Our crews connect 15 and 25 kV cables to switchgear in vaults that can flood.
We need a straight, screened, separable connector for one cable and one 600 A bushing, opened only when dead.

1. Volume: 5,000 kits a year. Works cost: at most $150 a kit with its fasteners.
2. Ratings to IEEE 386: 16.2 kV to earth, 600 A at 60 Hz, 25 kA for 10 cycles, 140 kV impulse, no partial discharge at 21.5 kV.
3. Bushing: cone 52.1 mm at the foot, 39.9 mm at the tip, 81 mm long. Behind it is a collar 76 mm across, clear for 20 mm. The flat current face at the tip is tapped 5/8-11 UNC, 29 mm deep.
4. Cable: stranded aluminium, 500 kcmil, 18.7 to 20.0 mm across; insulation 27.7 to 33.3 mm. Other cable sizes will follow and must not need the largest moulds again.
5. It must hold 890 N of pull along the cable.
6. The outside must be earthed and safe to touch. The site's earth wire is 14 AWG copper, 1.6 mm thick.
7. It must work under 2 m of water.
8. Room: 120 mm across, and 500 mm from the collar's face when closed. While the crew works, there is 950 mm of straight cable run from that face.
9. One fitter must manage with hand tools and the hydraulic cable press already carried, pushing with no more than 400 N. The cable must come off for testing and go back on without being cut.
10. Some sites restrain connectors with a strap 15 mm wide, which must not slip along the body.
11. The maker is a rubber moulder with a small bar-turning shop. It has no forge or foundry, and its lathes take bar up to 70 mm.

**Design reasoning**

**What the bushing and cable demand**

The conductor has to be joined on the bushing's own axis, but a heavy cable can't be turned to screw it in. Everything live must then disappear inside solid, earthed rubber with no air in the field. The governing cases are the 140 kV impulse, 600 A through the smallest metal section, 890 N of pull, and rubber seals that work on cable insulation from 27.7 to 33.3 mm.

**A housing that slides back along the cable**

A split housing would open easily, but its seam would run through the insulation from live to earth. I use an unbroken tube that the fitter parks on the cable and slides forward over the finished joint.

The tube could carry the bushing's cone inside it. Its narrow end would then be about 38.6 mm and would have to pass over a cable adapter up to 56.2 mm across, a stretch of 46%. A separate rubber sleeve therefore turns the cone into a cylinder, and the housing keeps a bore of 57.5 mm at the front and 50 mm at the rear.

The housing could also grip the cable directly, but then each cable size would need its own housing mould. A separate adapter takes up the cable range. Later sizes change the adapter, lug and retaining ring, not the housing.

**Joining metal without turning the cable**

A plug and socket would need spring contacts, which a joint opened only when dead doesn't justify. Instead, a round contact is screwed to the bushing first, while its end is open to a hex key. The cable's lug is then bolted across its tongue.

The tongue's flat lies 6.5 mm below the axis. The lug's spade is 13 mm thick, so the cable stays central. The bolt threads into the tongue: a nut would need a second spanner and more room in the bore. The bolt head's corners reach 26.9 mm from the axis, inside the bore's 28.75 mm.

The 5/8-11 contact screw is tightened dry to 35 N m, which gives 35 / (0.2 × 0.0159) = 11 kN. Its 19 mm head passes along a 20 mm channel in the contact. That leaves no room for a washer.

**Aluminium for the current**

Copper would carry more, but it weighs 3.3 times as much for the same volume and costs more per kilogram. The cost aim and the aluminium conductor both favour tinned aluminium. The smallest section is the spade beside its hole: (34 − 17.5) × 13 = 214 mm², or 2.8 A/mm² at 600 A. At 25 kA for 0.17 s it carries 117 A/mm² and warms by about 26 K.

The contact is 6061-T6, which holds the threads. The lug is half-hard 1350, which conducts well and can be crimped. Aluminium creeps under a bolt, so two nested conical washers keep the cross joint loaded.

**Keeping the field in solid rubber**

A conductive rubber insert lines the housing round the metal. It presses on the contact's 61.5 mm rim, takes its voltage, and overlaps both sleeve and adapter by 19.5 mm. Air round the bolt and lug therefore sees no field.

Between the insert, 67.5 mm across, and the earthed shield's 88 mm inner face lie 10.25 mm of insulating EPDM. The field at the insert is V / (33.75 × ln(44/33.75)): 1.8 kV/mm in service and 15.6 kV/mm at 140 kV. A wall of 15 mm would still fit within 120 mm, but needs about 55% more insulating rubber along the body, so cost settles it.

At the cable, a conductive stress cone covers the cut edge of the screen and flares outward on a 30 mm radius. Its throat is highly stressed, at an estimated 20 kV/mm on impulse, still to be tested.

**Rubber that fits the whole cable range**

The adapter is moulded 52.5 mm outside and 26.5 mm inside. Rubber keeps its volume, so the outside grows to √(52.5² − 26.5² + 27.7²) = 53.1 mm on the smallest cable and 56.2 mm on the largest. The 50 mm rear bore grips both, and the 57.5 mm front bore still passes over them.

The housing's drag pushes the adapter toward the lug. If it moved, the square front edge of its earthed collar would pass the shield's smooth flare and crowd the field. An aluminium ring, fixed to the conductor by a set screw, blocks it.

Air would be trapped as the housing closes. A 1.5 mm nylon line laid along the sleeve lets it out and is then pulled away.

**Earth, strap and grip**

The shield is conductive EPDM, at least 3 mm thick over the insulation. Its lip is as long as the sleeve's flange, 18 mm; a 13.2 mm lip would leave 4.8 mm of insulating rubber bare. A tab with a 2.5 mm eye takes the earth wire. Two ribs, 106.4 mm across, leave a 15 mm groove for the strap, which could slip by 5 mm in a 20 mm one.

**Making it at 5,000 a year**

All rubber is injection moulded and cured. Shield and insert are moulded first, and the insulation is injected between them through a 5 mm port in the shield. The filled port would be an unearthed spot, so flexible conductive paint covers it, 9 mm across to lap 2 mm onto the shield all round. The housing's bore narrows only one way, so a mandrel draws out of the front. The stress cone is likewise moulded before the adapter insulation is injected against it. Sleeve and adapter are parted away from their main sealing faces.

Contact, lug, ring and screw are turned from bar, the largest finished diameter being 61.5 mm. The tongue and spade are then milled. The venting line is cut from extruded nylon and coiled.

Bought parts are a 5/8-11 × 1½ in stainless bolt, one flat washer, two conical washers and an M6 × 12 set screw.

**Order on site**

1. Strip the cable, bevel its insulation and park the housing on it, neck first.
2. Grease the adapter and push it on, black end first, until its nose is flush with the insulation. Set the ring against it and tighten the set screw.
3. Crimp the lug from its knurled band toward the mouth. Ten millimetres of bare conductor take the barrel's growth.
4. Push the sleeve onto the bushing and screw on the contact.
5. Bolt the lug down through its washers at 40 N m.
6. Lay in the venting line, slide the housing home, pull the line out and connect the earth wire.

**Check against the brief**

- **Cost:** not costed. Aluminium, the 10.25 mm wall and the shared housing serve it. Material, press and machining time at 5,000 kits a year and bought parts must be added up against the $150 before release.
- **Voltage and partial discharge:** to be tested. The insert's ends, rounded to 3 mm, are stressed higher than its straight part and need a field calculation first.
- **600 A and 25 kA:** the sections are sized above; temperature rise and contact faces are to be tested.
- **Bushing and cable fit:** met. The screw engages 23.5 mm of the 29 mm thread, and the 21.5 mm barrel bore takes conductors up to the 20.0 mm asked. The sleeve is moulded 1.3 mm tighter than the cone, and the adapter's 26.5 mm bore grips insulation from 27.7 mm.
- **Later cable sizes:** met while the fitted adapter stays between 53 and 56 mm across; the housing moulds then stay.
- **890 N pull:** the bolted lap holds about 2.4 kN by friction (12 kN × 0.2) and the contact screw clamps with 11 kN. The crimp is to be tested.
- **Earthed outside:** to be tested. The shield overlaps the adapter's earthed collar by about 11 mm, and the eye passes the wire. The 18 mm lip covers the full 18 mm of the sleeve's flange, and paint covers the filled port. The flange's end face stays bare, but looks into a gap of 20 − 16.5 = 3.5 mm, too narrow for a finger. Touch safety and the paint's hold on the rubber are to be tested.
- **2 m of water:** to be tested. Housing seal pressure is estimated at 0.08 MPa or more, against 0.02 MPa of water.
- **Room:** met, at 106.4 mm across as moulded and about 109 mm once stretched (limit 120), 433 mm closed (limit 500) and 835 mm with the housing parked, or 905 mm when the cable is then drawn back 70 mm (limit 950).
- **400 N push:** to be tested; about 300 N is estimated on the largest cable.
- **Tools:** hex keys, a 15/16 in socket and a torque wrench turn every screw. Whether the crew's press takes the 40.5 mm barrel must be asked of the buyer.
- **Refitting:** to be tested. The crimp stays on the cable and the bolt comes out, but only its grip on the cable keeps the adapter in place when the housing is pulled back. That grip must be worked out against the housing's drag; if it is the weaker, the adapter's tail needs a clamp.
- **Strap:** met. The groove is 66.5 − 51.5 = 15 mm wide, which leaves the 15 mm strap no play.
- **Maker's limits:** met; no part made here is forged or cast, and the turned parts suit 70 mm bar.

Some weak spots stay open. The contact screw has no spring washer and bears on aluminium at 138 MPa, so its clamp load needs a heat-cycle test; if it slackens, the channel must be widened for one. Only rubber friction holds the housing unless a strap is fitted; if the same test shifts it, every site needs the strap. There is no voltage test point, so the crew must prove the cable dead elsewhere. If the buyer can't confirm that every site allows this, the housing needs a test point.

design.py (build123d, millimetres) builds the pieces and their assembly, and ends with product, the parts list, where each made piece names the folder of its shop programs. Its other words: bodies: what moves as one, the first standing still; joins: how the copies of a body hold; joints: a tree, each at 0 in the pose drawn; after: joints that move first; holds_by: the pair that keeps a setting, or hand, or load; stops: copies that meet at the end of a range; order: each copy with the way it comes from, and how far; show: about six seconds of the product at work; stands: false if it is held, hung or bolted down; mounted: what a wall, door or bench holds; comes_out: pulls right out; beside: lies by the product; hosted: borne by the machine named in part_of; part_of: the larger machine; yearly: how many are made in a year; spec: the ratings, loads, sizes and flows of such a product; tools: tool points with their payload.

FILE: design.py
"""Straight deadbreak receptacle, 600 A, 15/25 kV: the kit put together on a stub of its cable."""
from math import sqrt

from build123d import *

# Bushing face: IEEE 386 figure 11 (cone D), tapped 5/8-11 UNC, 29 deep
CONE_TIP_D, CONE_FOOT_D, CONE_L, COLLAR_D = 39.9, 52.1, 81, 76
CONE_GRIP = 1.3  # the rubber is this much smaller across
THREAD_D, PITCH = 25.4 * 5 / 8, 25.4 / 11

# The two EPDM compounds. Rubber is drawn as moulded, so it overlaps what it is stretched on
INSULATING = {"material": "rubber EPDM", "compound": "insulating, clay filled, peroxide cured, 55 Shore A, 1e15 ohm cm at least"}
CONDUCTIVE = {"material": "rubber EPDM", "compound": "conductive, carbon black filled, peroxide cured, 65 Shore A, 100 ohm cm at most"}

# Bushing sleeve; x = 0 at the flange shoulder
SLEEVE_D, SLEEVE_L, FLANGE_D, FLANGE_L = 60.5, 79.5, 92.5, 18
FLANGE_WEB = CONE_L - SLEEVE_L  # seated on the collar, the sleeve ends flush with the bushing's current face

# Housing; x = 0 at the recess floor
HOUSING_L, RECESS_L = 383.3, FLANGE_L  # the earthed lip covers the sleeve's whole flange
MOUTH_D, BODY_D, GROOVE_D, TAPER_D, NECK_D = 98, 96.5, 94, 83, 63
RIB_D, RIB_W, RIB_1_X, RIB_2_X = 106.4, 13, 38.5, 66.5  # the groove between them is as wide as the strap, 15
SHOULDER_X, NECK_X = 300, 353
TAB_L, TAB_T, TAB_R, EYE_X, EYE_R, EYE_D = 30, 6, 48, 324, 42, 2.5  # eye for the fitter's 14 AWG earth wire
PAD_L, PAD_W, PAD_H, PAD_Y = 30, 10, 0.6, 11  # oblong pad between the ribs
PIP_D, PIP_H, PORT_X, PIP_X = 9, 0.6, 151, 175  # moulding pips on the parting line
PORT_D = 5  # the insulation is injected through the shield here; conductive paint covers the filled port
RECESS_D = FLANGE_D - 1.5
FRONT_BORE, REAR_BORE = 57.5, 50  # the fitted sleeve is 61.5 across, the fitted adapter 53.1 to 56.2
INSULATION_D, INSULATION_L, SHIELD_WALL = 88, 369, 3.5
INSERT_FROM, INSERT_TO, INSERT_WALL, NARROW_FROM, NARROW_TO = 60, 293, 5, 255, 275
INSERT_OUTER_R, INSERT_INNER_R = 3, 1.5  # both ends of the live screen are rounded
RUN_OUT_R = 30  # the earthed flares leave their bores on this tangent radius
LEAD_IN = 1.5  # chamfer of a bore

# Contact; x = 0 at the bushing datum
CONTACT_L, CONTACT_D, BASE_L, RIM_D, RIM_L, BEVEL_L = 61.7, 55.5, 15.5, 61.5, 4, 3
BOLT_X, COUNTERSINK_D, COUNTERBORE_D, EDGE_BREAK = 35, 17.5, 20, 0.5
TONGUE_CHAMFER = 1
SHOULDER_LEAD, SIDE_BREAK_X = 1.5, 20  # the edges that the housing slides over are eased
SEAT_X, CLEAR_D = 8, 16.1  # seat and hole for the contact screw

# Contact screw, tightened dry to 35 N m (11 kN); x = 0 under the head
SCREW_L, SCREW_THREAD_L, HEAD_D, HEAD_L = 31.5, 27, 19, 9.5  # shank and head are sized for the bushing's 5/8-11
TIP_CHAMFER, HEAD_CHAMFER = 1.5, 0.8
RELIEF_D, RELIEF_L, RELIEF_R = 14.5, 3, 0.8  # the fillet under the head is sunk, so the whole seat bears
SOCKET_AF, SOCKET_L = 25.4 * 7 / 16, 5
PILOT_D, PILOT_L, PILOT_POINT_L = 11.3, 5.5, 2.05  # chip room for the broach

# Lug; x = 0 at the hole for the 5/8 in bolt
SPADE_W, HOLE_D, BARREL_D, BARREL_FROM, BARREL_TO = 34, 17.5, 40.5, 29, 133
BARREL_CHAMFER, BARREL_R, ROOT_R = 1, 1.5, 1
KNURL_X, KNURL_W, KNURL_DEPTH, KNURL_TEETH = 45, 3, 0.3, 72  # crimping starts at this band and works toward the mouth
SPADE_T = 13
BARREL_BORE, BORE_L, POINT_L = 21.5, 90, 3.9  # for 500 kcmil compressed and 500 to 600 kcmil compact strand
CRIMP_GAP = 10  # bare conductor over which the barrel grows as it is crimped

# Retaining ring and its set screw, tightened to 3 N m; the ring is drawn central on the conductor
RING_D, RING_L, RING_CHAMFER = 49, 16, 0.5
SET_D, SET_L, SET_AF, SET_SOCKET_L, SET_CHAMFER = 6, 12, 3, 4.7, 0.6

# Cable adapter; x = 0 at the nose
ADAPTER_D, ADAPTER_L, GREY_L, COLLAR_TO, TAIL_ROOT_D, TAIL_END_D, NOSE_BORE = 52.5, 158, 98, 124, 43, 39, 33
ADAPTER_BORE, TAIL_BORE = 26.5, 28.5  # as moulded, for insulation of 27.7 to 33.3 and its screen
NOSE_L, FLARE_X, FLARE_D, SCREEN_X = 8, 119, 42.5, 134
TAIL_MOUTH, TAIL_MOUTH_L, RAMP_L = 35, 6, 4  # the adapter goes on tail first, so its mouth and inner step are ramps

# Venting rod
ROD_D, COIL_R, COIL_TURNS, ROD_TAIL = 1.5, 17, 2.5, 36
COIL_PITCH = 2.2

# Bolt, tightened to 40 N m (12 kN), its washers, and the cable
BOLT_L, BOLT_AF, BOLT_HEAD_L = 38.1, 23.8, 10
WASHER_D, WASHER_BORE, WASHER_T = 33.3, 16.7, 2.4
DISCS, DISC_D, DISC_BORE, DISC_T, DISC_RISE = 2, 31.5, 16.3, 2, 0.2  # nested, and pressed down from a free rise of 0.75
CONDUCTOR_D, CABLE_D, SCREEN_D = 18.7, 32.7, 34.2  # a strand screen of 0.4 under the 25 kV wall of 6.6
CABLE_BEVEL, STUB_L = 2, 25

# Places
AXIS_Z = RIB_D / 2
LAP_Z, LAP_W = -SPADE_T / 2, sqrt(CONTACT_D ** 2 - SPADE_T ** 2)
LUG_X = SLEEVE_L + BOLT_X
RING_X = LUG_X + BARREL_TO + CRIMP_GAP
ADAPTER_X = RING_X + RING_L
WASHER_Z = AXIS_Z + SPADE_T / 2
DISC_Z = WASHER_Z + WASHER_T
BOLT_Z = DISC_Z + DISCS * DISC_T + DISC_RISE
ROD_AT, ROD_ANGLE = (-59, -78.5, ROD_D / 2), 3

# Travels that open the joint: housing and cable end in mm, bolt and screw in degrees
SLIDE_BACK, PULL_AWAY, UNBOLT, UNSCREW = 450, 70, 18 * 360, 14 * 360

# The housing's bore, and the faces where two rubber layers are bonded, as (x, diameter)
HOUSING_BORE = [(0, 0), (0, FRONT_BORE + 2 * LEAD_IN), (2 * LEAD_IN, FRONT_BORE), (NARROW_FROM, FRONT_BORE),
                (NARROW_TO, REAR_BORE), (HOUSING_L, REAR_BORE), (HOUSING_L, 0)]
SHIELD_FACE = [(0, INSULATION_D), (SHOULDER_X - 20, INSULATION_D, 20), (SHOULDER_X, TAPER_D - 2 * SHIELD_WALL, 20),
               (INSULATION_L, REAR_BORE, RUN_OUT_R)]
FLARE_FACE = [(GREY_L, ADAPTER_D), (GREY_L, FLARE_D, 5), (FLARE_X, ADAPTER_BORE, RUN_OUT_R)]


def half_section(*corners):
    """Sketch to revolve about X. A corner is (x, diameter), or (x, diameter, radius) if it is rounded."""
    with BuildSketch() as sketch:
        Polygon(*[(x, d / 2) for x, d, *_ in corners], align=None)
        for x, d, *radius in corners:
            if radius:
                fillet(sketch.vertices().sort_by_distance((x, d / 2))[0], radius[0])
    return sketch.sketch


def make_housing_shield():
    """Earthed jacket of conductive EPDM with two ribs and the earth tab."""
    groove_x = (RIB_1_X + RIB_W + RIB_2_X) / 2
    with BuildPart() as pad:
        with BuildSketch(), Locations((groove_x, PAD_Y)):
            SlotOverall(PAD_L, PAD_W, rotation=90)
        extrude(amount=RIB_D / 2)
        Cylinder(GROOVE_D / 2 + PAD_H, 2 * RIB_2_X, rotation=(0, 90, 0), mode=Mode.INTERSECT)
        Cylinder(GROOVE_D / 2 - PAD_H, 2 * RIB_2_X, rotation=(0, 90, 0), mode=Mode.SUBTRACT)
    with BuildPart() as shield:
        revolve(half_section(
            (0, RECESS_D), (-RECESS_L, RECESS_D, 1), (-RECESS_L, MOUTH_D, 0.8),
            (RIB_1_X, MOUTH_D), (RIB_1_X, RIB_D, 1), (RIB_1_X + RIB_W, RIB_D, 1), (RIB_1_X + RIB_W, GROOVE_D),
            (RIB_2_X, GROOVE_D), (RIB_2_X, RIB_D, 1), (RIB_2_X + RIB_W, RIB_D, 1), (RIB_2_X + RIB_W, BODY_D),
            (SHOULDER_X, BODY_D, 2), (SHOULDER_X, TAPER_D), (NECK_X, NECK_D), (HOUSING_L, NECK_D, 1.5),
            (HOUSING_L, REAR_BORE, 1), *SHIELD_FACE[::-1]), Axis.X)
        add(pad)
        with BuildSketch() as tab:
            Polygon((SHOULDER_X - 2, -TAB_R), (SHOULDER_X + TAB_L, -TAB_R), (SHOULDER_X + TAB_L, -NECK_D / 2 - 3),
                    (SHOULDER_X - 2, -TAPER_D / 2 + 1), align=None)
            fillet(tab.vertices().group_by(Axis.X)[-1].sort_by(Axis.Y)[0], 2.5)
            with Locations((EYE_X, -EYE_R)):
                Circle(EYE_D / 2, mode=Mode.SUBTRACT)
        extrude(amount=TAB_T / 2, both=True)
        for x, side in ((PORT_X, 1), (PIP_X, -1)):
            with Locations((x, side * BODY_D / 2)):
                Cylinder(PIP_D / 2, 2 * PIP_H, rotation=(90, 0, 0))
        with Locations((PORT_X, BODY_D / 2)):
            Cylinder(PORT_D / 2, 4 * SHIELD_WALL, rotation=(90, 0, 0), mode=Mode.SUBTRACT)
    return shield.part


def insert_section():
    front_d, rear_d = FRONT_BORE + 2 * INSERT_WALL, REAR_BORE + 2 * INSERT_WALL
    return half_section(
        (INSERT_FROM, FRONT_BORE, INSERT_INNER_R), (INSERT_FROM, front_d, INSERT_OUTER_R), (NARROW_FROM, front_d, 20), (NARROW_TO, rear_d, 20),
        (INSERT_TO, rear_d, INSERT_OUTER_R), (INSERT_TO, REAR_BORE, INSERT_INNER_R), (NARROW_TO, REAR_BORE), (NARROW_FROM, FRONT_BORE))


def make_housing_insert():
    """Live screen of conductive EPDM round the metal joint; it bears on the contact's rim."""
    with BuildPart() as insert:
        revolve(insert_section(), Axis.X)
    return insert.part


def make_housing_insulation():
    """Insulating EPDM that fills the room between shield and insert."""
    with BuildPart() as insulation:
        with BuildSketch():
            add(half_section((0, 0), *SHIELD_FACE, (HOUSING_L, REAR_BORE), (HOUSING_L, 0)))
            add(insert_section(), mode=Mode.SUBTRACT)
            add(half_section(*HOUSING_BORE), mode=Mode.SUBTRACT)
        revolve(axis=Axis.X)
        with BuildSketch(Plane.XZ.offset(-BODY_D / 2 - PIP_H)), Locations((PORT_X, 0)):
            Circle(PORT_D / 2)
        extrude(amount=2 * SHIELD_WALL)
    return insulation.part


def make_bushing_sleeve():
    """Turns the bushing's cone (IEEE 386 figure 11, elbow D) into a cylinder for the housing."""
    with BuildPart() as sleeve:
        revolve(half_section(
            (-FLANGE_L, COLLAR_D - CONE_GRIP, 1), (-FLANGE_L, FLANGE_D, 1), (0, FLANGE_D, 1), (0, SLEEVE_D, 1),
            (SLEEVE_L, SLEEVE_D, 1), (SLEEVE_L, CONE_TIP_D - CONE_GRIP, 1),
            (-FLANGE_WEB, CONE_FOOT_D - CONE_GRIP, 2), (-FLANGE_WEB, COLLAR_D - CONE_GRIP, 1)), Axis.X)
    return sleeve.part


def lap_chamfer(edge, size):
    """Section of a 45 degree cut along an edge of the tongue's lap."""
    with BuildSketch() as sketch:
        Polygon((edge - size, LAP_Z), (edge + size, LAP_Z - 2 * size), (edge + size, LAP_Z), align=None)
    return sketch.sketch


def make_contact():
    """Round base on the bushing's end, with an offset tongue that keeps the lug on the axis."""
    with BuildPart() as contact:
        revolve(half_section(
            (0, CLEAR_D), (0, RIM_D), (RIM_L, RIM_D), (RIM_L + BEVEL_L, CONTACT_D),
            (BASE_L - SHOULDER_LEAD, CONTACT_D), (BASE_L, CONTACT_D - 2 * EDGE_BREAK), (BASE_L + SHOULDER_LEAD, CONTACT_D),
            (CONTACT_L, CONTACT_D), (CONTACT_L, COUNTERBORE_D), (SEAT_X, COUNTERBORE_D), (SEAT_X, CLEAR_D)), Axis.X)
        rims = contact.edges().filter_by(GeomType.CIRCLE).group_by(Axis.X)
        chamfer([end.sort_by(SortBy.RADIUS)[-1] for end in (rims[0], rims[-1])], EDGE_BREAK)
        with Locations((BASE_L, 0, LAP_Z)):
            Box(CONTACT_L, RIM_D, RIM_D, align=(Align.MIN, Align.CENTER, Align.MIN), mode=Mode.SUBTRACT)
        with BuildSketch(Plane.YZ.offset(SIDE_BREAK_X)):
            add(lap_chamfer(LAP_W / 2, EDGE_BREAK))
            mirror(about=Plane.YZ)
        extrude(amount=CONTACT_L, mode=Mode.SUBTRACT)
        extrude(Plane.XZ * lap_chamfer(CONTACT_L, TONGUE_CHAMFER), CONTACT_D, both=True, mode=Mode.SUBTRACT)
        with Locations((BOLT_X, 0, LAP_Z)):
            CounterSinkHole(THREAD_D / 2, COUNTERSINK_D / 2, counter_sink_angle=90)  # tapped 5/8-11 UNC
    return contact.part


def make_contact_screw():
    """5/8-11 UNC, as the bushing is tapped; its small head passes along the tongue's groove, which leaves no room for a washer."""
    with BuildPart() as screw:
        revolve(half_section(
            (-SCREW_L, 0), (-SCREW_L, THREAD_D), (-RELIEF_L, THREAD_D), (-RELIEF_L / 2, RELIEF_D), (0, RELIEF_D, RELIEF_R), (0, HEAD_D),
            (HEAD_L, HEAD_D), (HEAD_L, PILOT_D), (HEAD_L - PILOT_L, PILOT_D), (HEAD_L - PILOT_L - PILOT_POINT_L, 0)), Axis.X)
        chamfer(screw.edges().filter_by(GeomType.CIRCLE).sort_by(Axis.X)[0], TIP_CHAMFER)
        chamfer(screw.faces().sort_by(Axis.X)[-1].outer_wire().edges(), HEAD_CHAMFER)
        with BuildSketch(Plane.YZ.offset(HEAD_L)):
            RegularPolygon(SOCKET_AF / 2, 6, major_radius=False)
        extrude(amount=-SOCKET_L, mode=Mode.SUBTRACT)
    return screw.part


def make_lug():
    """Compression lug, drawn before crimping."""
    stub_d = BARREL_D - 2 * BARREL_R
    with BuildPart() as lug:
        revolve(half_section(
            (BARREL_FROM, 0), (BARREL_FROM, BARREL_D, BARREL_R), (BARREL_TO, BARREL_D), (BARREL_TO, BARREL_BORE + 2 * LEAD_IN),
            (BARREL_TO - LEAD_IN, BARREL_BORE), (BARREL_TO - BORE_L, BARREL_BORE), (BARREL_TO - BORE_L - POINT_L, 0)), Axis.X)
        chamfer(lug.faces().sort_by(Axis.X)[-1].outer_wire().edges(), BARREL_CHAMFER)
        with BuildSketch(Plane.YZ.offset(BARREL_FROM)):
            Circle(stub_d / 2)
        extrude(amount=-BARREL_FROM - SPADE_W / 2)
        for plane, across in ((Plane.XZ, SPADE_T), (Plane.XY, SPADE_W)):
            with BuildSketch(plane):
                with Locations((BARREL_FROM, across / 2)):
                    RectangleRounded(2 * SPADE_W, BARREL_D, ROOT_R, align=(Align.MAX, Align.MIN))
                mirror(about=Plane.XZ)
            extrude(amount=BARREL_D, both=True, mode=Mode.SUBTRACT)
        with BuildSketch():
            Rectangle(SPADE_W, BARREL_D, align=(Align.MAX, Align.CENTER))
            Circle(SPADE_W / 2, mode=Mode.SUBTRACT)
        extrude(amount=SPADE_T, both=True, mode=Mode.SUBTRACT)
        Hole(HOLE_D / 2)
        with BuildSketch(Plane.YZ.offset(KNURL_X)), PolarLocations(BARREL_D / 2, KNURL_TEETH):
            RegularPolygon(KNURL_DEPTH, 4)
        extrude(amount=KNURL_W / 2, both=True, mode=Mode.SUBTRACT)
    return lug.part


def make_retaining_ring():
    """Collar clamped on the conductor, alike both ways round; keeps the adapter from being dragged toward the lug."""
    with BuildPart() as ring:
        revolve(half_section((0, BARREL_BORE), (0, RING_D), (RING_L, RING_D), (RING_L, BARREL_BORE)), Axis.X)
        chamfer(ring.edges().filter_by(GeomType.CIRCLE), RING_CHAMFER)
        with BuildSketch(), Locations((RING_L / 2, 0)):
            Circle(SET_D / 2)  # tapped M6
        extrude(amount=RING_D, mode=Mode.SUBTRACT)
    return ring.part


def make_adapter_insulation():
    """Insulating tube that builds the cable up to the housing's bore."""
    with BuildPart() as adapter:
        with BuildSketch():
            add(half_section((0, 0), (0, ADAPTER_D, 1.5), *FLARE_FACE, (SCREEN_X, ADAPTER_BORE), (SCREEN_X, 0)))
            add(half_section((0, 0), (0, NOSE_BORE), (NOSE_L, ADAPTER_BORE), (SCREEN_X, ADAPTER_BORE), (SCREEN_X, 0)), mode=Mode.SUBTRACT)
        revolve(axis=Axis.X)
    return adapter.part


def make_stress_cone():
    """Conductive end of the adapter; it covers the cut edge of the cable screen and its flare spreads the field."""
    with BuildPart() as cone:
        revolve(half_section(
            *FLARE_FACE, (SCREEN_X - RAMP_L, ADAPTER_BORE), (SCREEN_X, TAIL_BORE), (ADAPTER_L - TAIL_MOUTH_L, TAIL_BORE, 3), (ADAPTER_L, TAIL_MOUTH),
            (ADAPTER_L, TAIL_END_D, 1), (COLLAR_TO, TAIL_ROOT_D), (COLLAR_TO, ADAPTER_D, 1.5)), Axis.X)
    return cone.part


def make_venting_rod():
    """Nylon line, coiled as packed; it lets the air out while the housing goes on."""
    with BuildPart() as rod:
        with BuildLine():
            Helix(COIL_PITCH, COIL_TURNS * COIL_PITCH, COIL_R)
        with BuildSketch(Plane.XZ) as line, Locations((COIL_R, 0)):
            Circle(ROD_D / 2)
        sweep(is_frenet=True)
        extrude(line.sketch, ROD_TAIL)
    return rod.part


def make_bolt():
    with BuildPart() as bolt:
        with BuildSketch():
            RegularPolygon(BOLT_AF / 2, 6, major_radius=False)
        extrude(amount=BOLT_HEAD_L)
        Cylinder(THREAD_D / 2, BOLT_L, align=(Align.CENTER, Align.CENTER, Align.MAX))
        chamfer(bolt.edges().sort_by(Axis.Z)[0], TIP_CHAMFER)
    return bolt.part


def make_set_screw():
    with BuildPart() as screw:
        Cylinder(SET_D / 2, SET_L, align=(Align.CENTER, Align.CENTER, Align.MAX))
        chamfer(screw.edges().sort_by(Axis.Z)[0], SET_CHAMFER)
        with BuildSketch():
            RegularPolygon(SET_AF / 2, 6, major_radius=False)
        extrude(amount=-SET_SOCKET_L, mode=Mode.SUBTRACT)
    return screw.part


def make_flat_washer():
    with BuildPart() as washer:
        Cylinder(WASHER_D / 2, WASHER_T, align=(Align.CENTER, Align.CENTER, Align.MIN))
        Hole(WASHER_BORE / 2)
    return washer.part


def make_conical_washer():
    """Disc spring as fitted; it keeps the lap tight while the aluminium creeps."""
    with BuildPart() as washer:
        with BuildSketch(Plane.XZ):
            Polygon((DISC_BORE / 2, DISC_RISE), (DISC_D / 2, 0), (DISC_D / 2, DISC_T), (DISC_BORE / 2, DISC_T + DISC_RISE), align=None)
        revolve()
    return washer.part


def make_cable_conductor():
    """x = 0 at the adapter's nose. The crimp closes the barrel on the strands; here they are widened to its bore"""
    mouth, end = -RING_L - CRIMP_GAP, ADAPTER_L + STUB_L
    tip = mouth - BORE_L + 1
    with BuildPart() as conductor:
        revolve(half_section((tip, 0), (tip, BARREL_BORE), (mouth - LEAD_IN, BARREL_BORE), (mouth, CONDUCTOR_D),
                             (end, CONDUCTOR_D), (end, 0)), Axis.X)
    return conductor.part


def make_cable_insulation():
    """Cut flush with the adapter's nose, at x = 0, and bevelled by the fitter."""
    with BuildPart() as layer:
        revolve(half_section((0, CONDUCTOR_D), (0, CABLE_D), (ADAPTER_L + STUB_L, CABLE_D), (ADAPTER_L + STUB_L, CONDUCTOR_D)), Axis.X)
        chamfer(layer.faces().sort_by(Axis.X)[0].outer_wire().edges(), CABLE_BEVEL)
    return layer.part


def make_cable_screen():
    """Cut back into the stress cone; x = 0 at the adapter's nose."""
    with BuildPart() as layer:
        revolve(half_section((SCREEN_X, CABLE_D), (SCREEN_X, SCREEN_D), (ADAPTER_L + STUB_L, SCREEN_D), (ADAPTER_L + STUB_L, CABLE_D)), Axis.X)
    return layer.part


def unc(male, start, end):
    return [{"male": male, "d": THREAD_D, "pitch": PITCH, "from": start, "to": end}]


if __name__ == "__main__":
    assembly = Compound(children=[
        Location((0, 0, AXIS_Z)) * make_bushing_sleeve(),  # Bushing sleeve-1
        Location((SLEEVE_L, 0, AXIS_Z)) * make_contact(),  # Contact-1
        Location((SLEEVE_L + SEAT_X, 0, AXIS_Z)) * make_contact_screw(),  # Contact screw-1
        Location((LUG_X, 0, AXIS_Z)) * make_lug(),  # Lug-1
        Location((LUG_X, 0, WASHER_Z)) * make_flat_washer(),  # Flat washer-1
        *[Location((LUG_X, 0, DISC_Z + k * DISC_T)) * make_conical_washer() for k in range(DISCS)],  # Conical washer
        Location((LUG_X, 0, BOLT_Z)) * make_bolt(),  # Bolt-1
        Location((RING_X, 0, AXIS_Z)) * make_retaining_ring(),  # Retaining ring-1
        Location((RING_X + RING_L / 2, 0, AXIS_Z + CONDUCTOR_D / 2 + SET_L)) * make_set_screw(),  # Set screw-1
        Location((ADAPTER_X, 0, AXIS_Z)) * make_adapter_insulation(),  # Adapter insulation-1
        Location((ADAPTER_X, 0, AXIS_Z)) * make_stress_cone(),  # Stress cone-1
        Location((0, 0, AXIS_Z)) * make_housing_shield(),  # Housing shield-1
        Location((0, 0, AXIS_Z)) * make_housing_insulation(),  # Housing insulation-1
        Location((0, 0, AXIS_Z)) * make_housing_insert(),  # Housing insert-1
        Location(ROD_AT, 90 + ROD_ANGLE) * make_venting_rod(),  # Venting rod-1
        Location((ADAPTER_X, 0, AXIS_Z)) * make_cable_conductor(),  # Cable conductor-1
        Location((ADAPTER_X, 0, AXIS_Z)) * make_cable_insulation(),  # Cable insulation-1
        Location((ADAPTER_X, 0, AXIS_Z)) * make_cable_screen(),  # Cable screen-1
    ])

CABLE = {"bought": "stripped end of a 25 kV shielded cable, 500 kcmil compact"}  # the user's, cut short of its neutral and jacket
HOUSING = ["Housing shield-1", "Housing insulation-1", "Housing insert-1"]
CABLE_LAYERS = ["Cable conductor-1", "Cable insulation-1", "Cable screen-1"]
product = {
    "name": "Straight deadbreak receptacle kit, 600 A, 15/25 kV",
    "yearly": 5000,
    "pieces": {
        "Housing shield": {"folder": "housing_shield", **CONDUCTIVE, "finish": "#1b1c1e plastic"},
        "Housing insulation": {"folder": "housing_insulation", **INSULATING, "finish": "#55545e plastic"},
        "Housing insert": {"folder": "housing_insert", **CONDUCTIVE, "finish": "#1b1c1e plastic"},
        "Bushing sleeve": {"folder": "bushing_sleeve", **INSULATING, "finish": "#55545e plastic"},
        "Adapter insulation": {"folder": "adapter_insulation", **INSULATING, "finish": "#55545e plastic"},
        "Stress cone": {"folder": "stress_cone", **CONDUCTIVE, "finish": "#1b1c1e plastic"},
        "Contact": {"folder": "contact", "material": "aluminium 6061-T6", "finish": "tin",
                    "threads": unc(False, [BOLT_X, 0, LAP_Z], [BOLT_X, 0, -CONTACT_D / 2])},
        "Contact screw": {"folder": "contact_screw", "material": "brass C360", "finish": "brass",
                          "threads": unc(True, [SCREW_THREAD_L - SCREW_L, 0, 0], [-SCREW_L, 0, 0])},
        "Lug": {"folder": "lug", "material": "aluminium 1350", "finish": "tin"},  # cut from cold-drawn bar, 1350-H14
        "Retaining ring": {"folder": "retaining_ring", "material": "aluminium 6061-T6", "finish": "aluminium"},
        "Venting rod": {"folder": "venting_rod", "material": "PA6", "finish": "#ff7a45 plastic"},
        "Bolt": {"bought": "hex bolt 5/8-11 UNC x 1-1/2 in, stainless", "material": "stainless steel 304", "finish": "stainless steel",
                 "threads": unc(True, [0, 0, 0], [0, 0, -BOLT_L])},
        "Set screw": {"bought": "ISO4026 M6x12", "material": "stainless steel 304", "finish": "stainless steel"},
        "Flat washer": {"bought": "flat washer 5/8 in SAE, stainless", "material": "stainless steel 304", "finish": "stainless steel"},
        "Conical washer": {"bought": "disc spring 31.5 x 16.3 x 2, free height 2.75", "material": "spring steel", "finish": "blackened steel"},
        "Cable conductor": {**CABLE, "material": "aluminium 1350", "finish": "aluminium"},
        "Cable insulation": {**CABLE, "material": "HDPE", "finish": "white plastic"},
        "Cable screen": {**CABLE, "material": "HDPE", "finish": "black plastic"},
    },
    "bodies": {
        "bushing end": ["Bushing sleeve-1", "Contact-1"],
        "screw": ["Contact screw-1"],
        "cable end": ["Lug-1", "Retaining ring-1", "Set screw-1", "Adapter insulation-1", "Stress cone-1", *CABLE_LAYERS],
        "housing": HOUSING,
        "bolt": ["Bolt-1", "Conical washer-1", "Conical washer-2", "Flat washer-1"],  # the washers are loose and lifted off with the bolt
    },
    "joins": [
        ["Housing insulation-1", "Housing shield-1", "overmould"],
        ["Housing insulation-1", "Housing insert-1", "overmould"],
        ["Adapter insulation-1", "Stress cone-1", "overmould"],
        ["Adapter insulation-1", "Cable insulation-1", "press"],  # stretched on, greased
        ["Stress cone-1", "Cable screen-1", "press"],  # stretched on, greased
        ["Lug-1", "Cable conductor-1", "crimp"],
    ],
    "joints": [
        # Unbolted, the lug only lies on the tongue and is taken away by hand; nothing guides it
        {"name": "part", "type": "slide", "on": "bushing end", "moves": "cable end", "at": [LUG_X, 0, AXIS_Z], "axis": [1, 0, 0],
         "range": [0, PULL_AWAY], "comes_out": True, "after": {"slide back": SLIDE_BACK, "unbolt": UNBOLT}},
        # The housing grips the sleeve too, may be twisted as it goes, and is parked on the cable behind the adapter
        {"name": "slide back", "type": "slide", "on": "cable end", "moves": "housing", "at": [0, 0, AXIS_Z], "axis": [1, 0, 0],
         "range": [0, SLIDE_BACK], "comes_out": True, "holds_by": ["Housing insulation-1", "Adapter insulation-1"]},
        {"name": "unbolt", "type": "screw", "on": "bushing end", "moves": "bolt", "at": [LUG_X, 0, BOLT_Z], "axis": [0, 0, 1],
         "pitch": PITCH, "range": [0, UNBOLT], "comes_out": True, "after": {"slide back": SLIDE_BACK}},
        {"name": "unscrew", "type": "screw", "on": "bushing end", "moves": "screw", "at": [SLEEVE_L, 0, AXIS_Z], "axis": [1, 0, 0],
         "pitch": PITCH, "range": [0, UNSCREW], "hosted": True, "comes_out": True,
         "after": {"slide back": SLIDE_BACK, "unbolt": UNBOLT, "part": PULL_AWAY}},
    ],
    "stops": [{"joint": "slide back", "at": 0, "between": ["Housing insulation-1", "Bushing sleeve-1"]}],
    "order": [
        # Both insulations are injected in place, not pushed in
        {"group": "housing", "steps": [{"put": ["Housing shield-1"]}, {"put": ["Housing insert-1"], "from": [-1, 0, 0], "travel": 320},
                                       {"put": ["Housing insulation-1"], "from": [-1, 0, 0], "travel": 400}]},
        {"group": "adapter", "steps": [{"put": ["Stress cone-1"]}, {"put": ["Adapter insulation-1"], "from": [-1, 0, 0], "travel": 40}]},
        {"group": "cable end", "steps": [{"put": CABLE_LAYERS}, {"put": ["@adapter"], "from": [-1, 0, 0], "travel": 290},
                                         {"put": ["Retaining ring-1"], "from": [-1, 0, 0], "travel": 130},
                                         {"put": ["Set screw-1"], "from": [0, 0, 1], "travel": 20},
                                         {"put": ["Lug-1"], "from": [-1, 0, 0], "travel": 100}]},
        {"put": ["Bushing sleeve-1"]},
        {"put": ["Contact-1"], "from": [1, 0, 0], "travel": 30},
        {"put": ["Contact screw-1"], "from": [1, 0, 0], "travel": 100},
        {"put": ["@cable end"], "from": [1, 0, 0], "travel": 60},
        {"put": ["Flat washer-1"], "from": [0, 0, 1], "travel": 50},
        {"put": ["Conical washer-1"], "from": [0, 0, 1], "travel": 50},
        {"put": ["Conical washer-2"], "from": [0, 0, 1], "travel": 50},
        {"put": ["Bolt-1"], "from": [0, 0, 1], "travel": 80},
        {"put": ["@housing"], "from": [1, 0, 0], "travel": 480},  # on site it is parked on the cable before the adapter goes on
        {"put": ["Venting rod-1"], "from": [0, -1, 0], "travel": 30},  # lies on the sleeve while the housing closes, then is pulled out
    ],
    "show": [{"move": {"slide back": SLIDE_BACK}, "seconds": 1.1}, {"move": {"unbolt": UNBOLT}, "seconds": 0.8},
             {"move": {"part": PULL_AWAY}, "seconds": 0.7}, {"move": {"unscrew": UNSCREW}, "seconds": 0.6},
             {"move": {"unscrew": 0}, "seconds": 0.6}, {"move": {"part": 0}, "seconds": 0.7},
             {"move": {"unbolt": 0}, "seconds": 0.8}, {"move": {"slide back": 0}, "seconds": 1.1}],
    "stands": False,
    "part_of": "switchgear with a 600 A apparatus bushing",
    "mounted": ["Bushing sleeve-1", "Contact-1"],  # on the bushing's cone and end face, not on a wall
    "beside": ["Venting rod-1"],
    "spec": {"mates": [["Bushing sleeve-1", "elbow D"], ["Lug-1", "lug M16"], ["Contact screw-1", "5/8-11"]],
             "swap": {"pull": [1, 0, 0], "grip": "Lug-1", "release": "unbolt", "live": False, "tools": True},
             "loads": [{"on": "Lug-1", "newtons": 890, "way": [1, 0, 0]}],  # cable pull-out load of IEEE 386
             "volts": 25000, "amps": 600, "hz": 60, "ka": 25, "bil_kv": 140, "watts_lost": 9, "cooling": "AN", "ip": 68, "grams": 3500},
}
